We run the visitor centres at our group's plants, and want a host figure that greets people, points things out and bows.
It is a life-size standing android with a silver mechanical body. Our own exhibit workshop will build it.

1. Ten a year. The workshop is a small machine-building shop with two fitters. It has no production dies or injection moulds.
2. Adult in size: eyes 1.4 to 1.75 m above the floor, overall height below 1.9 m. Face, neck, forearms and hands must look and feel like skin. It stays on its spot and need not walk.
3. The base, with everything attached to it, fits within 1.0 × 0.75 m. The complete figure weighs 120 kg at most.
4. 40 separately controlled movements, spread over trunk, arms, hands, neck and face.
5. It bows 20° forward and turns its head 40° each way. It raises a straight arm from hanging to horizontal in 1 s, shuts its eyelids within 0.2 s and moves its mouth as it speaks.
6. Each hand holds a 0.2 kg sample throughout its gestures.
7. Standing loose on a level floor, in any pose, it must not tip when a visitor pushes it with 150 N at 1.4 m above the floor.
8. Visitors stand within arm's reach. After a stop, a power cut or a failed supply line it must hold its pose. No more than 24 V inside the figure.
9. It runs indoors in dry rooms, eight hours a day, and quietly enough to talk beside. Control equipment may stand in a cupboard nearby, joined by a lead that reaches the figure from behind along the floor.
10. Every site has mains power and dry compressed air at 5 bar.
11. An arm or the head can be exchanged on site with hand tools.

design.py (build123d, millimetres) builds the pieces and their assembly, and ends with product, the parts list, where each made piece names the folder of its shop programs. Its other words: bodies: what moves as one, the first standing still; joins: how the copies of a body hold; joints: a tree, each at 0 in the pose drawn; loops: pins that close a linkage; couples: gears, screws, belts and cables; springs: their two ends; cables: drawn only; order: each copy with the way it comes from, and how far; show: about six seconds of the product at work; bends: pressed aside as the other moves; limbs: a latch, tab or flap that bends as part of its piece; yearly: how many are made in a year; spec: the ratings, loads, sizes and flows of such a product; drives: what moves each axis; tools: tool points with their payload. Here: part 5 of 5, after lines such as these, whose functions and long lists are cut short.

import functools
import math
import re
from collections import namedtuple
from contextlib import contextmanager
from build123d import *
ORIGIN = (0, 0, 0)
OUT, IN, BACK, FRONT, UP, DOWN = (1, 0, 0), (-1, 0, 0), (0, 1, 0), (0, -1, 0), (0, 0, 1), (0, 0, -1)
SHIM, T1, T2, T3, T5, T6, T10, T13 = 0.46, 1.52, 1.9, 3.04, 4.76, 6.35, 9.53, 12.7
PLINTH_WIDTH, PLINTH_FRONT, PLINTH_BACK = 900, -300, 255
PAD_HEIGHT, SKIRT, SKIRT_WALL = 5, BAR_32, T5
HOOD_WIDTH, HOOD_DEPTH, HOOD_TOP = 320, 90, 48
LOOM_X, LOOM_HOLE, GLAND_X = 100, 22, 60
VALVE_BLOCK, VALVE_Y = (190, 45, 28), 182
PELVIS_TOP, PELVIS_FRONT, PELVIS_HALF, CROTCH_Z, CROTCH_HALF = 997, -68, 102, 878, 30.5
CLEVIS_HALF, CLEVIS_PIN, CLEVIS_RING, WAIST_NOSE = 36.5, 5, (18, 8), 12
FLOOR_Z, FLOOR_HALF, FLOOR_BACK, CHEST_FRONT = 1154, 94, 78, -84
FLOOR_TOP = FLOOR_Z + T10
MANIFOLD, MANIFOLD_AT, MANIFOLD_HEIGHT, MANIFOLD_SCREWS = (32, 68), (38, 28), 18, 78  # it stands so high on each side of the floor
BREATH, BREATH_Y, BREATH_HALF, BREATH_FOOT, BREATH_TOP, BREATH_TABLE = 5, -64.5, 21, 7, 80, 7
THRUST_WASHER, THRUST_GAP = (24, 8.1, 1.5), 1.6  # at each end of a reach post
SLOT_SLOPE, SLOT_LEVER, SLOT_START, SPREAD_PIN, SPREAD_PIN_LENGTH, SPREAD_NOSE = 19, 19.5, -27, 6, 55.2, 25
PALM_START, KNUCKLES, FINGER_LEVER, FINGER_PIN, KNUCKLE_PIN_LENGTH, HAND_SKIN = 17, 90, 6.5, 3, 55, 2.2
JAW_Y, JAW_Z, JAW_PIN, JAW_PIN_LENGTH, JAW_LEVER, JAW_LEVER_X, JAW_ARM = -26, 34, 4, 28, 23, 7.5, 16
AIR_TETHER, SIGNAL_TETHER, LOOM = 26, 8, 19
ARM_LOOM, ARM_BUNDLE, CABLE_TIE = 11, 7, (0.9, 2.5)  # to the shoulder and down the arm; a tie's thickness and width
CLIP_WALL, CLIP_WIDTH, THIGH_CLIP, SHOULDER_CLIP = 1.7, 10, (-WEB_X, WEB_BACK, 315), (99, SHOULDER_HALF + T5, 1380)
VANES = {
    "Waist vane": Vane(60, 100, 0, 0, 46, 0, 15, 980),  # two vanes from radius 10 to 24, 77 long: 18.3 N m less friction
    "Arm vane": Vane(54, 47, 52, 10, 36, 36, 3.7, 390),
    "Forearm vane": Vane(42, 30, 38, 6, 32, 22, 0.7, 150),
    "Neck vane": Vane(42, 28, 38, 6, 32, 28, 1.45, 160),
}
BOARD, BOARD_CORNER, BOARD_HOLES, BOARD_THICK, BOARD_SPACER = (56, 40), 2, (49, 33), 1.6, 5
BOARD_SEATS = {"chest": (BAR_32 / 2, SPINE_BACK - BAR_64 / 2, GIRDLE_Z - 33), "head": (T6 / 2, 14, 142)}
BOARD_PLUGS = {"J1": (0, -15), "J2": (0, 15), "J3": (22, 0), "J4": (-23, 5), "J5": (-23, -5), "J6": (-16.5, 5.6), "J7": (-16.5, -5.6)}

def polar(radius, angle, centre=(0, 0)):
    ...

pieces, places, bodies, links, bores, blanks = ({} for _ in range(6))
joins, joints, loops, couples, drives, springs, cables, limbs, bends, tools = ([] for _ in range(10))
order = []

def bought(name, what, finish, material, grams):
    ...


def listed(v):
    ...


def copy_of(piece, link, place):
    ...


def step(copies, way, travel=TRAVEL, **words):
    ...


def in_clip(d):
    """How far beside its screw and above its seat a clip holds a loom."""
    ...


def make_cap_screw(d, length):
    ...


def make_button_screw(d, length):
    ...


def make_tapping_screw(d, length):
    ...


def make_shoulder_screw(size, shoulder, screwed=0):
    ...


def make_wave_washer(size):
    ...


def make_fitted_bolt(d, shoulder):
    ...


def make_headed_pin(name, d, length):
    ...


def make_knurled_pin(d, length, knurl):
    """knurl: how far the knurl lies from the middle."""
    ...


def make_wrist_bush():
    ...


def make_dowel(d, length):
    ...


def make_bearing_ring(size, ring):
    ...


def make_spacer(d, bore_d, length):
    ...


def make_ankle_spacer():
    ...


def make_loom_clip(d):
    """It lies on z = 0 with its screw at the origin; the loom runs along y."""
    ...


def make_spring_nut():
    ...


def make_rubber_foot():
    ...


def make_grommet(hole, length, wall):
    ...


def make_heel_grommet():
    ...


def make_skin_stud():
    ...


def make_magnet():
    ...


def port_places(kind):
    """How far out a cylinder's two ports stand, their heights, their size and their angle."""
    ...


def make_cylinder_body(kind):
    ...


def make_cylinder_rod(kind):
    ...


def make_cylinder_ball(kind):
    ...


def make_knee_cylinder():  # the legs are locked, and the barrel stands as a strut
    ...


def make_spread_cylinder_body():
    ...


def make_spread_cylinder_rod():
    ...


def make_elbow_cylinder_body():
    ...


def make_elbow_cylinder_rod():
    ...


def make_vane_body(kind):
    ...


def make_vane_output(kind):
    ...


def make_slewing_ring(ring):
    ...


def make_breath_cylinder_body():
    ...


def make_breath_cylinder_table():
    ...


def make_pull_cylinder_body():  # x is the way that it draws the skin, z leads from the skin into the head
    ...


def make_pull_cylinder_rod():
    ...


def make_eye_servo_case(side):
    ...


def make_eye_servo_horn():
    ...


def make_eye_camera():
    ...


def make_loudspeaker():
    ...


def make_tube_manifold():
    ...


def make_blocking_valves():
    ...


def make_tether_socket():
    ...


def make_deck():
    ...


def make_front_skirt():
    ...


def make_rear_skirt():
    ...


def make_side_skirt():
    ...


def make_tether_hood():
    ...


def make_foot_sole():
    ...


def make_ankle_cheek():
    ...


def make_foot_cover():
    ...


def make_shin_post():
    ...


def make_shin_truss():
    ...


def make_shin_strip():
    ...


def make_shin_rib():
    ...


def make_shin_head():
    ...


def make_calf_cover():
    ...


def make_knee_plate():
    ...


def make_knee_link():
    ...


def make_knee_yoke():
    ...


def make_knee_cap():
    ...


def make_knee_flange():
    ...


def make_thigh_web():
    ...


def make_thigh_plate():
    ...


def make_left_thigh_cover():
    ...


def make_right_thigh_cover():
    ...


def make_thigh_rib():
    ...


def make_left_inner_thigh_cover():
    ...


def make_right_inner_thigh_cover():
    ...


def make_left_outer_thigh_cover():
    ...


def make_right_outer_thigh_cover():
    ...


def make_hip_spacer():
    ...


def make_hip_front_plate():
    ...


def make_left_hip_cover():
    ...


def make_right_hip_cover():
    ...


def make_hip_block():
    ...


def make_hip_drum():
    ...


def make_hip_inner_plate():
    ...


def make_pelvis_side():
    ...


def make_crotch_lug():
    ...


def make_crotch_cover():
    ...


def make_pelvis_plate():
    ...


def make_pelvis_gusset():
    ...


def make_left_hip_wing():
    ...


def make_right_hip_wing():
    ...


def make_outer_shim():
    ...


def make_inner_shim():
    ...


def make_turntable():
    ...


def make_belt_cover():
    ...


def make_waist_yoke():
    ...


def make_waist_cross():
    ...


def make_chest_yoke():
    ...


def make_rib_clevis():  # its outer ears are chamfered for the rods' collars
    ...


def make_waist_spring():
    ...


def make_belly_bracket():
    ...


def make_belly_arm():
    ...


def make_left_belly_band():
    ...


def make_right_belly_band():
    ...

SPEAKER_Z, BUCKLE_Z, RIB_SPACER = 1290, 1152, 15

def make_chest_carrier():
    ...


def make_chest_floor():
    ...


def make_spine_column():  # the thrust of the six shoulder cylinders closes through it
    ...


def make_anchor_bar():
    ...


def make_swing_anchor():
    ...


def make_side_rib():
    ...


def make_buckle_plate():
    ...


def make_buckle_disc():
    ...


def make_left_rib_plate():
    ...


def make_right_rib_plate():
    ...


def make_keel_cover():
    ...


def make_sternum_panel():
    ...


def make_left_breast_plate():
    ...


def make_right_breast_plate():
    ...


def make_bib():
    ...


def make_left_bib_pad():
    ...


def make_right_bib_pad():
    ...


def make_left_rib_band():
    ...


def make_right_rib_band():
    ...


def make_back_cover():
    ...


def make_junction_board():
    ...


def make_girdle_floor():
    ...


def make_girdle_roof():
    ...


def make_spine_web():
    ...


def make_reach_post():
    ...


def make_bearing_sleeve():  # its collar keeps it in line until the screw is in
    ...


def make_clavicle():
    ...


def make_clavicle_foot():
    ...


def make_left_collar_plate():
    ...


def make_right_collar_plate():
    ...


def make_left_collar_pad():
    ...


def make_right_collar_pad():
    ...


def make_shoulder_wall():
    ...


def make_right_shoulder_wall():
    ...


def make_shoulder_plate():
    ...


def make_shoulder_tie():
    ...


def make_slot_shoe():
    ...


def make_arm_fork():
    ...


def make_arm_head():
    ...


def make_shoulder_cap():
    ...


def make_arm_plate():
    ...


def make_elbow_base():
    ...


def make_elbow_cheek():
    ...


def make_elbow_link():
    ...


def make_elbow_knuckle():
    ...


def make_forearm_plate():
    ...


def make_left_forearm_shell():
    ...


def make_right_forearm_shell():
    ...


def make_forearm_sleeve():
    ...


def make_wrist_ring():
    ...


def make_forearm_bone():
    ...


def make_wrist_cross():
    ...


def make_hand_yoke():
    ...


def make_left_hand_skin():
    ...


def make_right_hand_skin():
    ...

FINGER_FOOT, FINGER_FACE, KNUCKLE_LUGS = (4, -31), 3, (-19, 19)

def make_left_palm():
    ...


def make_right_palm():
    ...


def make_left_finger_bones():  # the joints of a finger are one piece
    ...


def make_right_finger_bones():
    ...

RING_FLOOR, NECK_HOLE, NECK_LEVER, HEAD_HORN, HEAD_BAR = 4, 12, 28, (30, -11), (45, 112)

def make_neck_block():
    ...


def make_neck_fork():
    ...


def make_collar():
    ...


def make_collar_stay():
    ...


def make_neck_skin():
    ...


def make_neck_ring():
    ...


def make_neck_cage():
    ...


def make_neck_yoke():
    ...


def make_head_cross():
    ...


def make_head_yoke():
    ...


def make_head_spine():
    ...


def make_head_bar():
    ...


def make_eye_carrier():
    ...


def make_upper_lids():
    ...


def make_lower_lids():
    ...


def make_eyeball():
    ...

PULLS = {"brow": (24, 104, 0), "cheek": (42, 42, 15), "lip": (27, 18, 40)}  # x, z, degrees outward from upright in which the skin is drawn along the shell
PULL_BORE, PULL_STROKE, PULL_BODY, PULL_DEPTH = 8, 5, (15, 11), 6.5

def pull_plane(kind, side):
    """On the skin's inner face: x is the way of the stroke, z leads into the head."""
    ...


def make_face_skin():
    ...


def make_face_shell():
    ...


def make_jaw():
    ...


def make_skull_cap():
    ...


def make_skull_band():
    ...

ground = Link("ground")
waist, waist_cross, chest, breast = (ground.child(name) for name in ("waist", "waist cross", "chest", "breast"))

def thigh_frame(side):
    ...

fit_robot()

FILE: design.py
# ================================================================ air lines and leads
# Air: 5 bar from the valve cabinet outside (24 V valves, 120 W), two tubes to each cylinder and vane. Each tube passes a pilot-operated
#   check valve under the deck. The cabinet's two-channel stop button cuts the 24 V and the 5 V and dumps the supply and the pilot air,
#   and so does a burst hose: the check valves shut, the air stays in both ends of every actuator, and the pose is held. The cabinet
#   parks the robot, arms down and waist at its stop, before it lets the air out.
# 5 V, 2 A from the cabinet: signal tether, socket, looms, manifolds, and one junction board on each side of the chest and in the head.
# Each board has a 1.1 A resettable fuse. Its own 3.3 V rail feeds up to 16 position sensors (0.7 mA each) and is the reference of its two
#   12-bit converters, which the cabinet reads as numbers: no drop in the fuse or the loom shifts a reading.
#   Left board: left arm and girdle (10), left belly cylinder, waist turn, breath. Right board: right arm and girdle (10),
#   right belly cylinder, neck root, neck turn.
#   Head board: nape (2), jaw, lids (2), eye tilt, skin pulls (6); two servos (0.3 A each) and two cameras (0.1 A each) on their own plugs.
# The loudspeaker (8 ohm, 3 W) has its own pair from the cabinet's amplifier, through the right manifold, and touches no board.
# Tubes are 3.2 x 2 to the waist, neck root, shoulders and upper arms and 1.8 x 1.2 to the rest; the looms are as thick as their tubes and leads.
# Every tube ends in push-in ports, so that an arm or the head comes off with its own loom.
# There are no brakes or fans. All is under 6 V, so no metal is earthed. Supply cores are 0.5 mm2.

BOTH, LEFT, RIGHT = (1, -1), (1,), (-1,)
BLACK, BLUE, GREY, RED = "black rubber", "#7f9cc4 plastic", "grey plastic", "red plastic"
MANIFOLD_LOW, MANIFOLD_TOP = FLOOR_Z - MANIFOLD_HEIGHT, FLOOR_TOP + MANIFOLD_HEIGHT
SOCKET_Z, GLAND_Y = PAD_HEIGHT + SKIRT / 2, PLINTH_BACK + HOOD_DEPTH - 12


def ports(kind, first=0):
    """The spots over a cylinder's ports, from its tail or (first=1) from its rod."""
    radius, heights, d, angle = port_places(kind)
    return [(*polar(radius + 0.7 * d + 1.5, angle), z) for z in (heights[::-1] if first else heights)]


def nipple(kind):
    """The way onto the nipple of a pull cylinder."""
    return [pull_plane(kind, 1).from_local_coords((0, 0, PULL_DEPTH + PULL_BODY[1] + lift)) for lift in (9, 3)]


def plug(link, name, side=1):
    """The way into a plug of the junction board on that link. The right board is the left one turned round."""
    (x, y, z), (u, v) = BOARD_SEATS[link], BOARD_PLUGS[name]
    return [(x + BOARD_SPACER + BOARD_THICK + lift, y + side * u, z + v) for lift in (6, 0)]


def clipped(d, at, beside, along=ORIGIN):
    """The middle of a loom in its clip, or a spot along from it."""
    aside, above = in_clip(d)
    return Vector(at) + Vector(beside) * aside + Vector(BACK) * above + along


def lay(d, finish, sides, way, cores=()):
    """A smooth line through points of one link after the other: one sheath, or cores of those colours side by side."""
    for side in sides:
        carriers = [links.get(ground.on(side).named(name)) or links[name].on(side) for name in way]
        stops = [(link.name, link.point(p)) for link, points in zip(carriers, way.values()) for p in points]
        chords = [b - a for (_, a), (_, b) in zip(stops, stops[1:])]
        headings = [chords[0], *(a / a.length**2 + b / b.length**2 for a, b in zip(chords, chords[1:])), chords[-1]]
        for k, colour in enumerate(cores or [finish]):
            core, across, course = 0.45 * d if cores else d, Plane(ORIGIN, z_dir=headings[0]).x_dir, []
            for (name, p), heading in zip(stops, (heading.normalized() for heading in headings)):
                across = (across - heading * across.dot(heading)).normalized()
                offset = polar((d - core) / 2, 360 * k / max(1, len(cores)))
                course.append([name, listed(Plane(p, across, heading).from_local_coords((*offset, 0))), listed(heading)])
            cables.append({"d": round(core, 2), "finish": colour, "through": course})


def tie_up(bundle, spots):
    """Cable ties along a bundle; a spot 4.5 lies halfway between its points 4 and 5."""
    name = bought("Cable tie", f"nylon cable tie {CABLE_TIE[1]} x 100, cut flush", "white plastic", "nylon PA66", 0.1)
    ties, course = [], list(bundle["through"])
    for spot in spots:
        (link, a, u), (_, b, v) = course[int(spot) : int(spot) + 2]
        span = Edge.make_spline([Vector(a), Vector(b)], [Vector(u), Vector(v)])
        at, heading = span @ (spot % 1), span % (spot % 1)
        ties.append(copy_of(name, links[link], Plane(at, z_dir=heading).location))
        bundle["through"].insert(int(spot) + len(ties), [link, listed(at), listed(heading)])
    step(ties, UP, in_place="tied")


AT_THIGH, AT_SHOULDER, IN_HEAD = clipped(LOOM, THIGH_CLIP, OUT), clipped(ARM_LOOM, SHOULDER_CLIP, DOWN, (CLIP_WIDTH / 2, 0, 0)), (25, 8, 62)
lay(SIGNAL_TETHER, BLACK, LEFT, {"ground": [(GLAND_X, GLAND_Y, SOCKET_Z), (60, 346, 21), (58, 360, 19), (42, 388, 11), (0, 410, 4), (-90, 420, 4), (-180, 398, 4), (-226, 320, 4), (-270, 274, 4), (-380, 268, 4)]})  # signal tether, to the cabinet
lay(LOOM, BLACK, BOTH, {"ground": [(LOOM_X, PLINTH_BACK + 20, SOCKET_Z), (LOOM_X, VALVE_Y + VALVE_BLOCK[1] / 2, SOCKET_Z)]})  # looms, to the blocking valves
lay(LOOM, BLACK, BOTH, {"ground": [(LOOM_X, VALVE_Y - VALVE_BLOCK[1] / 2, SOCKET_Z), (LOOM_X, 152, SOCKET_Z), (100, 99, 36), (100, 43, 128), (99, 25, 301), (130, 31, 399), (120, 42, 513), (97, 47, 591), (98, 19, 656), (102, 38, 781), *(thigh_frame(ground).point(AT_THIGH + (0, 0, z)) for z in (-5, 5)), (100, 39, 906), (91, 76, 954), (69, 91, 996), (46, 77, 1041)], "chest": [(37, 39, 1092), *((*MANIFOLD_AT, MANIFOLD_LOW - z) for z in (3, 0))]})  # up the legs, and in a free bow behind the waist
lay(ARM_LOOM, BLUE, BOTH, {"chest": [(46, 28, MANIFOLD_TOP), (46, 28, 1187), (52, 39, 1226), (65, 74, 1270)], "clavicle": [(56, 85, 1320), (53, 70, 1344)], "shoulder": [(76, 39, 1366), AT_SHOULDER - (CLIP_WIDTH, 0, 0), AT_SHOULDER]})  # arm looms, with their service loops
lay(8.5, BLACK, BOTH, {"chest": [(42, 14, MANIFOLD_TOP), (36, 14, 1215), (29, 15, 1243), (16, 16, 1276), (9, 16, 1298), (10, 15, 1362), (22, 18, 1383)], "neck": [(31, 17, 5)], "neck ring": [(28, 8, 53)], "head": [(26, 11, 39), IN_HEAD]})  # head looms
ARM_WAY = {"shoulder": [AT_SHOULDER, (135, 34, 1368)], "arm head": [(22, 28, 7), (36, -1, 0), (24, -28, -12), (7, -32, -48), (5, -33, -69), (-5, -28, -91)], "upper arm": [(-23, -23, -115), (-24, -20, -140), (-25, -18, -185), (-28, -8, -222)]}
lay(ARM_BUNDLE, BLUE, BOTH, ARM_WAY)  # arm bundles
for bundle in cables[-2:]:
    tie_up(bundle, (5.4, 6.05, 6.25, 6.55, 6.75, 7.55, 8.3, 8.6, 8.8, 9.45, 9.85, 10.6, 10.75))
lay(4, BLUE, LEFT, {"ground": [thigh_frame(ground).point(AT_THIGH), (87, 36, 878), (45, 45, 893), (12, 28, 894), *((0, 12, PELVIS_TOP - T10 - z) for z in (VANES["Waist vane"].length - 20, 20))]})  # waist turn
lay(4, BLUE, BOTH, {"chest": [(46, 4, MANIFOLD_LOW), (46, 5, 1120)], "waist": [(49, -6, 1088), (58, -28, 1086), (69, -52, 1092)], "belly barrel": [*ports("Waist cylinder", 1)]})  # belly cylinders
lay(3, GREY, BOTH, {"chest": [(42, 56, MANIFOLD_TOP), (40, 51, 1189), *plug("chest", "J1")]})  # supply and data of the chest boards
lay(3, GREY, BOTH, {"chest": [(57, 55, 1250), (45, 49, 1234), *plug("chest", "J2")]})  # their potentiometers 0 to 7, from the arm looms
lay(3, GREY, LEFT, {"chest": [(48, 56, MANIFOLD_TOP), (44, 64, 1204), *plug("chest", "J3")]})  # and 8 to 15
lay(3, GREY, RIGHT, {"chest": [(40, 40, MANIFOLD_TOP), (41, 30, 1203), *plug("chest", "J3", -1)]})  # and 8 to 15 on the right
lay(3.5, BLUE, LEFT, {"chest": [(28, 0, MANIFOLD_TOP), (22, -8, 1190), (9, -28, 1198), (2, -44, 1204), *((0, BREATH_Y + 14, FLOOR_TOP + BREATH_TOP - z) for z in (31, 10))]})  # breath
lay(4, BLUE, RIGHT, {"chest": [(28, 0, MANIFOLD_TOP), (27, 0, 1209), (19, -2, 1251)], "neck root barrel": [*ports("Neck cylinder")]})  # neck root
lay(3.5, BLUE, BOTH, {"chest": [(42, 0, MANIFOLD_TOP), (43, 0, 1215), (52, 5, 1253), (70, 7, 1284), (55, -4, 1301)], "swing barrel": [*ports("Swing cylinder", 1)]})  # shoulder swing
lay(3.5, BLUE, BOTH, {"chest": [(49, 6, MANIFOLD_TOP), (54, 1, 1215), (46, -3, 1252), (69, -15, 1274)], "girdle front barrel": [*ports("Girdle cylinder", 1)]})  # front girdle cylinders
lay(3.5, BLUE, BOTH, {"chest": [(49, 14, MANIFOLD_TOP), (49, 17, 1214), (56, 18, 1248), (69, 21, 1252)], "girdle rear barrel": [*ports("Girdle cylinder", 1)]})  # rear girdle cylinders
lay(3, BLUE, RIGHT, {"neck": [(31, 17, 5), (28, -20, 10), (16, -30, 14), (0, -26, 29), (0, -26, 38.5)]})  # neck turn
lay(3, GREY, RIGHT, {"chest": [(30, 56, MANIFOLD_TOP), (32, 40, 1193), (27, 15, 1202), (16, -15, 1222), (16, -44, 1262)], "breast": [(8, -60, 1283), (0, CHEST_FRONT + 13, SPEAKER_Z)]}, (RED, BLACK))  # loudspeaker
lay(3, BLUE, BOTH, {"shoulder": [AT_SHOULDER, (118, 36, 1357), (125, 37, 1335), (119, 26, 1316), (105, 6, 1316), (93.5, 0, 1322.5), (67, 0, 1331.5)]})  # shoulder spread
lay(4, BLUE, BOTH, {"shoulder": [AT_SHOULDER, (123, 36, 1357)], "arm head": [(-7, 39, -18), (6, 39, -47), (12, 33.5, -75), (12, 33.5, -93)]})  # arm twist
lay(3.5, BLUE, BOTH, {"upper arm": [ARM_WAY["upper arm"][0], (-28, -5, -118), (-27, 9, -124), (-19, 19, -138), (-19, 19, -188)]})  # elbows
lay(3.5, BLUE, BOTH, {"upper arm": [ARM_WAY["upper arm"][-1], (-32, 15, -246), (-30, 24, -275)], "elbow": [(-16, 31, -24), (0, 26, -54.5), (0, 26, -65)]})  # forearm twist
lay(4, BLUE, BOTH, {"upper arm": [ARM_WAY["upper arm"][-1], (-33, 10, -250)], "elbow": [(-38, 20, -15), (-47, 14, -57)], "forearm": [(-32, -1, -84), (-18, 0, -112)]})  # hands, with a loop at the elbow
lay(2, BLUE, BOTH, {"forearm": [(-19, -1, -111), (-12.5, -6.5, -113)], "wrist front barrel": [*ports("Wrist cylinder")]})  # front wrist cylinders
lay(2, BLUE, BOTH, {"forearm": [(-19, 1, -111.5), (-13, 6.5, -113)], "wrist rear barrel": [*ports("Wrist cylinder")]})  # rear wrist cylinders
lay(2, BLUE, BOTH, {"forearm": [(-18, 0, -112), (-17, 4.5, -128), (-11.5, 10, -147.5), (-10.5, 10, -153), (-11, 9, -171.5), (-10.5, 11.5, -220)], "hand": [(-7, 13.5, -11), (-6.5, 13, -11.5), (-7, 4, -39)], "finger barrel": [*ports("Lever cylinder")]})  # fingers
lay(4, GREY, LEFT, {"head": [IN_HEAD, (28, 10, 69), *plug("head", "J1")]})  # supply of the head board
lay(2.5, GREY, LEFT, {"head": [IN_HEAD, (24, 9.5, 92.5), (23.5, 12, 98), (23.5, 15.5, 152.5), *plug("head", "J2")]})  # its potentiometers 0 to 7
lay(2.5, GREY, LEFT, {"head": [IN_HEAD, (24, 25, 117.5), (20.5, 35, 140), *plug("head", "J3")]})  # and 8 to 11
lay(2.5, BLUE, BOTH, {"head": [IN_HEAD, (23.5, 7.5, 56), (22.5, 18, 44)], "nape barrel": [*ports("Head cylinder", 1)]})  # nape cylinders
lay(2, BLUE, LEFT, {"head": [IN_HEAD, (19.5, 1.5, 87.5)], "upper lid barrel": [*ports("Upper lid cylinder")]})  # upper lids
lay(2, BLUE, LEFT, {"head": [IN_HEAD], "lower lid barrel": [*ports("Lower lid cylinder")]})  # lower lids
lay(2, BLUE, RIGHT, {"head": [IN_HEAD, (21.5, 2, 69), (19, -9.5, 86)], "eye tilt barrel": [*ports("Eye cylinder", 1)]})  # eye tilt
lay(2, BLUE, RIGHT, {"head": [IN_HEAD, (25.5, 2.5, 51), (23, -4, 48.5)], "jaw barrel": [*ports("Jaw cylinder", 1)]})  # jaw
lay(2, BLUE, BOTH, {"head": [IN_HEAD, (17.5, -21.5, 94), (17, -25, 96.5), *nipple("brow")]})  # brows
lay(2, BLUE, BOTH, {"head": [IN_HEAD, (22.5, -7.5, 61.5), (33.5, -29, 52), *nipple("cheek")]})  # cheeks
lay(2, BLUE, BOTH, {"head": [IN_HEAD, (26.5, -7, 57), (33, -25, 43), *nipple("lip")]})  # lips
lay(1.5, GREY, LEFT, {"head": [*plug("head", "J4")[::-1], (19, -9.5, 144), (17.5, -12, 131), (21, -26.5, 113)], "eye carrier": [(21.5, 29.5, 15), (24, 25.5, 8), (28, 21, 0), (30, 16.5, -4.5)]}, (RED, BLACK, GREY))  # left eye servo
lay(1.5, GREY, LEFT, {"head": [*plug("head", "J5")[::-1], (19.5, -11, 134.5), (14.5, -18.5, 121), (8.5, -20, 108.5)], "eye carrier": [(-25.5, 20.5, 0), (-30, 16, -4)]}, (RED, BLACK, GREY))  # right eye servo
lay(1, BLACK, LEFT, {"head": [*plug("head", "J6")[::-1], (18, -3.5, 144.5), (14, -6.5, 131), (21.5, -19.5, 106.5)], "eye carrier": [(29, 25.5, 19), (37.5, 8, 4), (37.5, 1.5, 0), (33, -10, 0)]})  # left camera
lay(1, BLACK, LEFT, {"head": [*plug("head", "J7")[::-1], (17, -2.5, 135.5), (14, -5, 124), (13, -20.5, 110), (11.5, -22.5, 108), (-4.5, -32, 96.5)], "eye carrier": [(-20, 20, 13), (-31, 14, 11), (-36.5, 10.5, 6.5), (-38, 2.5, 0.5), (-32.5, -10.5, 0)]})  # right camera




def arm_moves(side, curl, **moves):
    return {f"{side} {name.replace('_', ' ')}": value for name, value in {"finger_curl": curl, **moves}.items()}


def face_moves(pan, lids, smile, jaw=0):
    pulls = {f"{side} {kind}": smile for side in ("Left", "Right") for kind in PULLS}
    return {"Left eye pan": pan, "Right eye pan": -pan, "upper lid": lids, "lower lid": -lids / 4, "jaw drop": jaw, **pulls}


gestures = [
    (1.2, {"waist turn": -15, "neck turn": -30, "head tilt": -6, "breath": BREATH, **face_moves(-15, 0, 4),
           **arm_moves("Right", -15, shoulder_lift=6, shoulder_reach=6, shoulder_swing=70, shoulder_spread=20, elbow_bend=25, forearm_twist=-60, wrist_flexion=-20)}),
    (0.5, {**face_moves(-5, 0, 4, jaw=4), **arm_moves("Right", -15, arm_twist=35, wrist_deviation=12)}),
    (0.5, {"waist lean": -5, **face_moves(-5, 0, 4), **arm_moves("Right", -15, arm_twist=-15, wrist_deviation=-12)}),
    (1.4, {"waist turn": 20, "waist lean": 5, "neck turn": 20, "head tilt": 6, "breath": 0, **face_moves(15, 0, 2),
           **arm_moves("Right", 20, shoulder_lift=0, shoulder_reach=0, shoulder_swing=15, shoulder_spread=0, arm_twist=0, elbow_bend=10, forearm_twist=0, wrist_flexion=0, wrist_deviation=0),
           **arm_moves("Left", -15, shoulder_lift=5, shoulder_reach=-6, shoulder_swing=35, shoulder_spread=30, arm_twist=30, elbow_bend=-30, forearm_twist=60, wrist_flexion=-45)}),
    (1.4, {"waist turn": 0, "waist lean": 0, "waist bow": 20, "neck root": 5, "neck turn": -15, "head nod": 12, "head tilt": 0, "eye tilt": 12, **face_moves(0, 40, 0),
           **arm_moves("Left", 20, shoulder_lift=0, shoulder_reach=0, shoulder_swing=15, shoulder_spread=6, arm_twist=0, elbow_bend=10, forearm_twist=0, wrist_flexion=-10)}),
]
rest = {axis["joint"]: 0 for axis in drives}
show, held = [], rest
for seconds, moves in (*gestures, (1, rest)):
    held = {**held, **moves}
    show.append({"move": held, "seconds": seconds})


def copies(name, piece):
    return [place * piece for place in places[name]]


if __name__ == "__main__":
    assembly = Compound(children=[
        *copies("Deck", make_deck()),  # Deck
        *copies("Front skirt", make_front_skirt()),  # Front skirt
        *copies("Rear skirt", make_rear_skirt()),  # Rear skirt
        *copies("Side skirt", make_side_skirt()),  # Side skirt
        *copies("Tether hood", make_tether_hood()),  # Tether hood
        *copies("Foot sole", make_foot_sole()),  # Foot sole
        *copies("Ankle cheek", make_ankle_cheek()),  # Ankle cheek
        *copies("Shin post", make_shin_post()),  # Shin post
        *copies("Shin head", make_shin_head()),  # Shin head
        *copies("Shin rib", make_shin_rib()),  # Shin rib
        *copies("Shin truss", make_shin_truss()),  # Shin truss
        *copies("Shin strip", make_shin_strip()),  # Shin strip
        *copies("Knee plate", make_knee_plate()),  # Knee plate
        *copies("Knee flange", make_knee_flange()),  # Knee flange
        *copies("Thigh web", make_thigh_web()),  # Thigh web
        *copies("Knee yoke", make_knee_yoke()),  # Knee yoke
        *copies("Knee cap", make_knee_cap()),  # Knee cap
        *copies("Hip spacer", make_hip_spacer()),  # Hip spacer
        *copies("Thigh plate", make_thigh_plate()),  # Thigh plate
        *copies("Thigh rib", make_thigh_rib()),  # Thigh rib
        *copies("Left thigh cover", make_left_thigh_cover()),  # Left thigh cover
        *copies("Hip front plate", make_hip_front_plate()),  # Hip front plate
        *copies("Left hip cover", make_left_hip_cover()),  # Left hip cover
        *copies("Pelvis side", make_pelvis_side()),  # Pelvis side
        *copies("Hip drum", make_hip_drum()),  # Hip drum
        *copies("Hip block", make_hip_block()),  # Hip block
        *copies("Crotch lug", make_crotch_lug()),  # Crotch lug
        *copies("Hip inner plate", make_hip_inner_plate()),  # Hip inner plate
        *copies("Left inner thigh cover", make_left_inner_thigh_cover()),  # Left inner thigh cover
        *copies("Left outer thigh cover", make_left_outer_thigh_cover()),  # Left outer thigh cover
        *copies("Knee link", make_knee_link()),  # Knee link
        *copies("Calf cover", make_calf_cover()),  # Calf cover
        *copies("Foot cover", make_foot_cover()),  # Foot cover
        *copies("Right thigh cover", make_right_thigh_cover()),  # Right thigh cover
        *copies("Right hip cover", make_right_hip_cover()),  # Right hip cover
        *copies("Right inner thigh cover", make_right_inner_thigh_cover()),  # Right inner thigh cover
        *copies("Right outer thigh cover", make_right_outer_thigh_cover()),  # Right outer thigh cover
        *copies("Pelvis plate", make_pelvis_plate()),  # Pelvis plate
        *copies("Pelvis gusset", make_pelvis_gusset()),  # Pelvis gusset
        *copies("Crotch cover", make_crotch_cover()),  # Crotch cover
        *copies("Outer shim", make_outer_shim()),  # Outer shim
        *copies("Inner shim", make_inner_shim()),  # Inner shim
        *copies("Turntable", make_turntable()),  # Turntable
        *copies("Waist yoke", make_waist_yoke()),  # Waist yoke
        *copies("Belt cover", make_belt_cover()),  # Belt cover
        *copies("Waist cross", make_waist_cross()),  # Waist cross
        *copies("Chest floor", make_chest_floor()),  # Chest floor
        *copies("Chest yoke", make_chest_yoke()),  # Chest yoke
        *copies("Anchor bar", make_anchor_bar()),  # Anchor bar
        *copies("Swing anchor", make_swing_anchor()),  # Swing anchor
        *copies("Girdle floor", make_girdle_floor()),  # Girdle floor
        *copies("Spine web", make_spine_web()),  # Spine web
        *copies("Girdle roof", make_girdle_roof()),  # Girdle roof
        *copies("Neck block", make_neck_block()),  # Neck block
        *copies("Reach post", make_reach_post()),  # Reach post
        *copies("Junction board", make_junction_board()),  # Junction board
        *copies("Rib clevis", make_rib_clevis()),  # Rib clevis
        *copies("Waist spring", make_waist_spring()),  # Waist spring
        *copies("Shoulder wall", make_shoulder_wall()),  # Shoulder wall
        *copies("Shoulder tie", make_shoulder_tie()),  # Shoulder tie
        *copies("Shoulder plate", make_shoulder_plate()),  # Shoulder plate
        *copies("Clavicle", make_clavicle()),  # Clavicle
        *copies("Clavicle foot", make_clavicle_foot()),  # Clavicle foot
        *copies("Neck fork", make_neck_fork()),  # Neck fork
        *copies("Left collar plate", make_left_collar_plate()),  # Left collar plate
        *copies("Left collar pad", make_left_collar_pad()),  # Left collar pad
        *copies("Right collar plate", make_right_collar_plate()),  # Right collar plate
        *copies("Right collar pad", make_right_collar_pad()),  # Right collar pad
        *copies("Collar", make_collar()),  # Collar
        *copies("Neck skin", make_neck_skin()),  # Neck skin
        *copies("Neck ring", make_neck_ring()),  # Neck ring
        *copies("Neck cage", make_neck_cage()),  # Neck cage
        *copies("Neck yoke", make_neck_yoke()),  # Neck yoke
        *copies("Head cross", make_head_cross()),  # Head cross
        *copies("Head spine", make_head_spine()),  # Head spine
        *copies("Head yoke", make_head_yoke()),  # Head yoke
        *copies("Lower lids", make_lower_lids()),  # Lower lids
        *copies("Eye carrier", make_eye_carrier()),  # Eye carrier
        *copies("Upper lids", make_upper_lids()),  # Upper lids
        *copies("Eyeball", make_eyeball()),  # Eyeball
        *copies("Head bar", make_head_bar()),  # Head bar
        *copies("Jaw", make_jaw()),  # Jaw
        *copies("Face shell", make_face_shell()),  # Face shell
        *copies("Skull cap", make_skull_cap()),  # Skull cap
        *copies("Skull band", make_skull_band()),  # Skull band
        *copies("Face skin", make_face_skin()),  # Face skin
        *copies("Chest carrier", make_chest_carrier()),  # Chest carrier
        *copies("Sternum panel", make_sternum_panel()),  # Sternum panel
        *copies("Keel cover", make_keel_cover()),  # Keel cover
        *copies("Left rib plate", make_left_rib_plate()),  # Left rib plate
        *copies("Left breast plate", make_left_breast_plate()),  # Left breast plate
        *copies("Right rib plate", make_right_rib_plate()),  # Right rib plate
        *copies("Right breast plate", make_right_breast_plate()),  # Right breast plate
        *copies("Bib", make_bib()),  # Bib
        *copies("Left bib pad", make_left_bib_pad()),  # Left bib pad
        *copies("Right bib pad", make_right_bib_pad()),  # Right bib pad
        *copies("Buckle plate", make_buckle_plate()),  # Buckle plate
        *copies("Buckle disc", make_buckle_disc()),  # Buckle disc
        *copies("Side rib", make_side_rib()),  # Side rib
        *copies("Left rib band", make_left_rib_band()),  # Left rib band
        *copies("Left belly band", make_left_belly_band()),  # Left belly band
        *copies("Belly bracket", make_belly_bracket()),  # Belly bracket
        *copies("Left hip wing", make_left_hip_wing()),  # Left hip wing
        *copies("Right rib band", make_right_rib_band()),  # Right rib band
        *copies("Right belly band", make_right_belly_band()),  # Right belly band
        *copies("Right hip wing", make_right_hip_wing()),  # Right hip wing
        *copies("Back cover", make_back_cover()),  # Back cover
        *copies("Arm head", make_arm_head()),  # Arm head
        *copies("Arm fork", make_arm_fork()),  # Arm fork
        *copies("Arm plate", make_arm_plate()),  # Arm plate
        *copies("Elbow base", make_elbow_base()),  # Elbow base
        *copies("Elbow cheek", make_elbow_cheek()),  # Elbow cheek
        *copies("Forearm plate", make_forearm_plate()),  # Forearm plate
        *copies("Elbow knuckle", make_elbow_knuckle()),  # Elbow knuckle
        *copies("Left forearm shell", make_left_forearm_shell()),  # Left forearm shell
        *copies("Forearm sleeve", make_forearm_sleeve()),  # Forearm sleeve
        *copies("Wrist ring", make_wrist_ring()),  # Wrist ring
        *copies("Forearm bone", make_forearm_bone()),  # Forearm bone
        *copies("Wrist cross", make_wrist_cross()),  # Wrist cross
        *copies("Left palm", make_left_palm()),  # Left palm
        *copies("Left finger bones", make_left_finger_bones()),  # Left finger bones
        *copies("Hand yoke", make_hand_yoke()),  # Hand yoke
        *copies("Elbow link", make_elbow_link()),  # Elbow link
        *copies("Slot shoe", make_slot_shoe()),  # Slot shoe
        *copies("Shoulder cap", make_shoulder_cap()),  # Shoulder cap
        *copies("Right forearm shell", make_right_forearm_shell()),  # Right forearm shell
        *copies("Right palm", make_right_palm()),  # Right palm
        *copies("Right finger bones", make_right_finger_bones()),  # Right finger bones
        *copies("Left hand skin", make_left_hand_skin()),  # Left hand skin
        *copies("Right hand skin", make_right_hand_skin()),  # Right hand skin
        *copies("Grommet 22", make_grommet(LOOM_HOLE, SKIRT, SKIRT_WALL)),  # Grommet 22
        *copies("Heel grommet", make_heel_grommet()),  # Heel grommet
        *copies("Rubber foot", make_rubber_foot()),  # Rubber foot
        *copies("Tether socket", make_tether_socket()),  # Tether socket
        *copies("Knee cylinder", make_knee_cylinder()),  # Knee cylinder
        *copies("Waist vane body", make_vane_body("Waist vane")),  # Waist vane body
        *copies("Waist vane output", make_vane_output("Waist vane")),  # Waist vane output
        *copies("Slewing outer ring", make_slewing_ring("outer")),  # Slewing outer ring
        *copies("Slewing inner ring", make_slewing_ring("inner")),  # Slewing inner ring
        *copies("F6901 outer ring", make_bearing_ring("F6901", "outer")),  # F6901 outer ring
        *copies("F6901 inner ring", make_bearing_ring("F6901", "inner")),  # F6901 inner ring
        *copies("Tube manifold", make_tube_manifold()),  # Tube manifold
        *copies("Breath cylinder body", make_breath_cylinder_body()),  # Breath cylinder body
        *copies("Breath cylinder table", make_breath_cylinder_table()),  # Breath cylinder table
        *copies("F688 outer ring", make_bearing_ring("F688", "outer")),  # F688 outer ring
        *copies("F688 inner ring", make_bearing_ring("F688", "inner")),  # F688 inner ring
        *copies("Spacer 5", make_spacer(5, 2.7, BOARD_SPACER)),  # Spacer 5
        *copies("Waist cylinder body", make_cylinder_body("Waist cylinder")),  # Waist cylinder body
        *copies("Waist cylinder rod", make_cylinder_rod("Waist cylinder")),  # Waist cylinder rod
        *copies("Waist cylinder ball", make_cylinder_ball("Waist cylinder")),  # Waist cylinder ball
        *copies("Spring nut", make_spring_nut()),  # Spring nut
        *copies("Spread cylinder body", make_spread_cylinder_body()),  # Spread cylinder body
        *copies("Spread cylinder rod", make_spread_cylinder_rod()),  # Spread cylinder rod
        *copies("Swing cylinder body", make_cylinder_body("Swing cylinder")),  # Swing cylinder body
        *copies("Swing cylinder rod", make_cylinder_rod("Swing cylinder")),  # Swing cylinder rod
        *copies("Swing cylinder ball", make_cylinder_ball("Swing cylinder")),  # Swing cylinder ball
        *copies("Girdle cylinder body", make_cylinder_body("Girdle cylinder")),  # Girdle cylinder body
        *copies("Girdle cylinder rod", make_cylinder_rod("Girdle cylinder")),  # Girdle cylinder rod
        *copies("Girdle cylinder ball", make_cylinder_ball("Girdle cylinder")),  # Girdle cylinder ball
        *copies("Neck vane body", make_vane_body("Neck vane")),  # Neck vane body
        *copies("Neck vane output", make_vane_output("Neck vane")),  # Neck vane output
        *copies("Neck cylinder body", make_cylinder_body("Neck cylinder")),  # Neck cylinder body
        *copies("Neck cylinder rod", make_cylinder_rod("Neck cylinder")),  # Neck cylinder rod
        *copies("Neck cylinder ball", make_cylinder_ball("Neck cylinder")),  # Neck cylinder ball
        *copies("Grommet 12", make_grommet(NECK_HOLE, RING_FLOOR + 2, RING_FLOOR)),  # Grommet 12
        *copies("F685 outer ring", make_bearing_ring("F685", "outer")),  # F685 outer ring
        *copies("F685 inner ring", make_bearing_ring("F685", "inner")),  # F685 inner ring
        *copies("Upper lid cylinder body", make_cylinder_body("Upper lid cylinder")),  # Upper lid cylinder body
        *copies("Upper lid cylinder rod", make_cylinder_rod("Upper lid cylinder")),  # Upper lid cylinder rod
        *copies("Upper lid cylinder ball", make_cylinder_ball("Upper lid cylinder")),  # Upper lid cylinder ball
        *copies("Lower lid cylinder body", make_cylinder_body("Lower lid cylinder")),  # Lower lid cylinder body
        *copies("Lower lid cylinder rod", make_cylinder_rod("Lower lid cylinder")),  # Lower lid cylinder rod
        *copies("Lower lid cylinder ball", make_cylinder_ball("Lower lid cylinder")),  # Lower lid cylinder ball
        *copies("Left eye servo case", make_eye_servo_case(1)),  # Left eye servo case
        *copies("Left eye servo horn", make_eye_servo_horn()),  # Left eye servo horn
        *copies("Eye camera", make_eye_camera()),  # Eye camera
        *copies("Right eye servo case", make_eye_servo_case(-1)),  # Right eye servo case
        *copies("Right eye servo horn", make_eye_servo_horn()),  # Right eye servo horn
        *copies("Eye cylinder body", make_cylinder_body("Eye cylinder")),  # Eye cylinder body
        *copies("Eye cylinder rod", make_cylinder_rod("Eye cylinder")),  # Eye cylinder rod
        *copies("Eye cylinder ball", make_cylinder_ball("Eye cylinder")),  # Eye cylinder ball

        *copies("Lever cylinder body", make_cylinder_body("Lever cylinder")),  # Lever cylinder body
        *copies("Lever cylinder rod", make_cylinder_rod("Lever cylinder")),  # Lever cylinder rod
        *copies("Lever cylinder ball", make_cylinder_ball("Lever cylinder")),  # Lever cylinder ball
        *copies("Head cylinder body", make_cylinder_body("Head cylinder")),  # Head cylinder body
        *copies("Head cylinder rod", make_cylinder_rod("Head cylinder")),  # Head cylinder rod
        *copies("Head cylinder ball", make_cylinder_ball("Head cylinder")),  # Head cylinder ball
        *copies("Pull cylinder body", make_pull_cylinder_body()),  # Pull cylinder body
        *copies("Pull cylinder rod", make_pull_cylinder_rod()),  # Pull cylinder rod
        *copies("Skin stud", make_skin_stud()),  # Skin stud
        *copies("Skin magnet", make_magnet()),  # Skin magnet
        *copies("Loudspeaker", make_loudspeaker()),  # Loudspeaker
        *copies("Spacer 15", make_spacer(7, 3.2, RIB_SPACER)),  # Spacer 15
        *copies("Arm vane body", make_vane_body("Arm vane")),  # Arm vane body
        *copies("Arm vane output", make_vane_output("Arm vane")),  # Arm vane output
        *copies("Elbow cylinder body", make_elbow_cylinder_body()),  # Elbow cylinder body
        *copies("Elbow cylinder rod", make_elbow_cylinder_rod()),  # Elbow cylinder rod
        *copies("Forearm vane body", make_vane_body("Forearm vane")),  # Forearm vane body
        *copies("Forearm vane output", make_vane_output("Forearm vane")),  # Forearm vane output
        *copies("Knuckle pin", make_knurled_pin(FINGER_PIN, KNUCKLE_PIN_LENGTH, KNUCKLE_LUGS[1])),  # Knuckle pin
        *copies("Wrist cylinder body", make_cylinder_body("Wrist cylinder")),  # Wrist cylinder body
        *copies("Wrist cylinder rod", make_cylinder_rod("Wrist cylinder")),  # Wrist cylinder rod
        *copies("Wrist cylinder ball", make_cylinder_ball("Wrist cylinder")),  # Wrist cylinder ball
        *copies("Spread pin", make_headed_pin("Spread pin", SPREAD_PIN, SPREAD_PIN_LENGTH)),  # Spread pin
        *copies("Cap screw M4x20", make_cap_screw(4, 20)),  # Cap screw M4x20
        *copies("Button screw M3x16", make_button_screw(3, 16)),  # Button screw M3x16
        *copies("Cap screw M4x16", make_cap_screw(4, 16)),  # Cap screw M4x16
        *copies("Cap screw M6x20", make_cap_screw(6, 20)),  # Cap screw M6x20
        *copies("Button screw M3x10", make_button_screw(3, 10)),  # Button screw M3x10
        *copies("Button screw M3x8", make_button_screw(3, 8)),  # Button screw M3x8
        *copies("Cap screw M5x80", make_cap_screw(5, 80)),  # Cap screw M5x80
        *copies("Cap screw M5x16", make_cap_screw(5, 16)),  # Cap screw M5x16
        *copies("Cap screw M5x20", make_cap_screw(5, 20)),  # Cap screw M5x20
        *copies("Button screw M4x30", make_button_screw(4, 30)),  # Button screw M4x30
        *copies("Button screw M4x10", make_button_screw(4, 10)),  # Button screw M4x10
        *copies("Button screw M4x20", make_button_screw(4, 20)),  # Button screw M4x20
        *copies("Tapping screw 2.9x9.5", make_tapping_screw(2.9, 9.5)),  # Tapping screw 2.9x9.5
        *copies("Button screw M6x25", make_button_screw(6, 25)),  # Button screw M6x25
        *copies("Cap screw M3x20", make_cap_screw(3, 20)),  # Cap screw M3x20
        *copies("Button screw M6x12", make_button_screw(6, 12)),  # Button screw M6x12
        *copies("Cap screw M8x60", make_cap_screw(8, 60)),  # Cap screw M8x60
        *copies("Button screw M8x22", make_button_screw(8, 22)),  # Button screw M8x22
        *copies("Cap screw M3x12", make_cap_screw(3, 12)),  # Cap screw M3x12
        *copies("Cap screw M4x12", make_cap_screw(4, 12)),  # Cap screw M4x12
        *copies("Cap screw M3x10", make_cap_screw(3, 10)),  # Cap screw M3x10
        *copies("Button screw M4x8", make_button_screw(4, 8)),  # Button screw M4x8
        *copies("Cap screw M3x16", make_cap_screw(3, 16)),  # Cap screw M3x16
        *copies("Cap screw M5x12", make_cap_screw(5, 12)),  # Cap screw M5x12
        *copies("Cap screw M5x25", make_cap_screw(5, 25)),  # Cap screw M5x25
        *copies("Cap screw M2.5x12", make_cap_screw(2.5, 12)),  # Cap screw M2.5x12
        *copies("Button screw M4x12", make_button_screw(4, 12)),  # Button screw M4x12
        *copies("Cap screw M5x35", make_cap_screw(5, 35)),  # Cap screw M5x35
        *copies("Cap screw M3x14", make_cap_screw(3, 14)),  # Cap screw M3x14
        *copies("Cap screw M4x14", make_cap_screw(4, 14)),  # Cap screw M4x14
        *copies("Dowel 3x24", make_dowel(3, 24)),  # Dowel 3x24
        *copies("Cap screw M2x10", make_cap_screw(2, 10)),  # Cap screw M2x10
        *copies("Forming screw 2x10", make_cap_screw(2, 10)),  # Forming screw 2x10
        *copies("Forming screw 2x6", make_cap_screw(2, 6)),  # Forming screw 2x6
        *copies("Dowel 4x16", make_dowel(4, 16)),  # Dowel 4x16
        *copies("Dowel 4x28", make_dowel(JAW_PIN, JAW_PIN_LENGTH)),  # Dowel 4x28
        *copies("Cap screw M2x5", make_cap_screw(2, 5)),  # Cap screw M2x5
        *copies("Button screw M3x20", make_button_screw(3, 20)),  # Button screw M3x20
        *copies("Tapping screw 2.9x13", make_tapping_screw(2.9, 13)),  # Tapping screw 2.9x13
        *copies("Cap screw M4x90", make_cap_screw(4, 90)),  # Cap screw M4x90
        *copies("Cap screw M3x8", make_cap_screw(3, 8)),  # Cap screw M3x8
        *copies("Dowel 4x24", make_dowel(4, 24)),  # Dowel 4x24
        *copies("Dowel 4x12", make_dowel(4, 12)),  # Dowel 4x12
        *copies("Clevis pin", make_headed_pin("Clevis pin", CLEVIS_PIN, 2 * CLEVIS_HALF)),  # Clevis pin
        *copies("Finger pin", make_knurled_pin(2, 16, 5.5)),  # Finger pin
        *copies("Jaw pin", make_knurled_pin(3, 16, 6)),  # Jaw pin
        *copies("Wrist bush", make_wrist_bush()),  # Wrist bush
        *copies("Wave washer 5", make_wave_washer("F685")),  # Wave washer 5
        *copies("Wave washer 8", make_wave_washer("F688")),  # Wave washer 8
        *copies("Wave washer 12", make_wave_washer("F6901")),  # Wave washer 12
        *copies("Shoulder screw 5x10", make_shoulder_screw("F685", 10)),  # Shoulder screw 5x10
        *copies("Shoulder screw 5x12", make_shoulder_screw("F685", 12)),  # Shoulder screw 5x12
        *copies("Shoulder screw 8x8", make_shoulder_screw("F688", 8)),  # Shoulder screw 8x8
        *copies("Shoulder screw 8x10", make_shoulder_screw("F688", 10)),  # Shoulder screw 8x10
        *copies("Shoulder screw 8x12", make_shoulder_screw("F688", 12)),  # Shoulder screw 8x12
        *copies("Shoulder screw 8x16", make_shoulder_screw("F688", 16)),  # Shoulder screw 8x16
        *copies("Shoulder screw 12x14", make_shoulder_screw("F6901", 14)),  # Shoulder screw 12x14
        *copies("Shoulder screw 12x16", make_shoulder_screw("F6901", 16)),  # Shoulder screw 12x16
        *copies("Shoulder screw 12x32", make_shoulder_screw("F6901", 32)),  # Shoulder screw 12x32
        *copies("Shoulder screw 12x35", make_shoulder_screw("F6901", 35, 13)),  # Shoulder screw 12x35
        *copies("Jaw cylinder body", make_cylinder_body("Jaw cylinder")),  # Jaw cylinder body
        *copies("Jaw cylinder rod", make_cylinder_rod("Jaw cylinder")),  # Jaw cylinder rod
        *copies("Jaw cylinder ball", make_cylinder_ball("Jaw cylinder")),  # Jaw cylinder ball
        *copies("Blocking valves", make_blocking_valves()),  # Blocking valves
        *copies("Clevis ring", make_spacer(CLEVIS_RING[0], CLEVIS_PIN + 0.1, CLEVIS_RING[1])),  # Clevis ring
        *copies("Spine column", make_spine_column()),  # Spine column
        *copies("Bearing sleeve", make_bearing_sleeve()),  # Bearing sleeve
        *copies("Thrust washer", make_spacer(*THRUST_WASHER)),  # Thrust washer
        *copies("Cap screw M4x30", make_cap_screw(4, 30)),  # Cap screw M4x30
        *copies("Fitted bolt 8x10", make_fitted_bolt(8, 10)),  # Fitted bolt 8x10
        *copies("Fitted bolt 6x10", make_fitted_bolt(6, 10)),  # Fitted bolt 6x10
        *copies("Fitted bolt 8x8", make_fitted_bolt(8, 8)),  # Fitted bolt 8x8
        *copies("Fitted bolt 6x8", make_fitted_bolt(6, 8)),  # Fitted bolt 6x8
        *copies("Button screw M3x6", make_button_screw(3, 6)),  # Button screw M3x6
        *copies("Dowel 3x12", make_dowel(3, 12)),  # Dowel 3x12
        *copies("Dowel 3x8", make_dowel(3, 8)),  # Dowel 3x8
        *copies("Right shoulder wall", make_right_shoulder_wall()),  # Right shoulder wall
        *copies("Ankle spacer", make_ankle_spacer()),  # Ankle spacer
        *copies("Belly arm", make_belly_arm()),  # Belly arm
        *copies("Collar stay", make_collar_stay()),  # Collar stay
        *copies("Loom clip 19", make_loom_clip(LOOM)),  # Loom clip 19
        *copies("Loom clip 11", make_loom_clip(ARM_LOOM)),  # Loom clip 11
        *copies("Button screw M8x10", make_button_screw(8, 10)),  # Button screw M8x10
        *copies("Forming screw 2x8", make_cap_screw(2, 8)),  # Forming screw 2x8
        *copies("Forming screw 2x5", make_cap_screw(2, 5)),  # Forming screw 2x5
        *copies("Button screw M3x25", make_button_screw(3, 25)),  # Button screw M3x25
        *copies("Cable tie", make_spacer(ARM_BUNDLE + 2 * CABLE_TIE[0], ARM_BUNDLE - 0.4, CABLE_TIE[1])),  # Cable tie
    ])

product = {
    "name": "Standing android",
    "yearly": 10,
    "pieces": pieces,
    "bodies": bodies,
    "joins": joins,
    "joints": joints,
    "loops": loops,
    "couples": couples,
    "drives": drives,
    "tools": tools,
    "springs": springs,
    "limbs": limbs,
    "bends": bends,
    "cables": cables,
    "order": order,
    "show": show,
    "spec": {"grams": 103000},  # an estimate: 45 kg of robot on a base of 58 kg
}
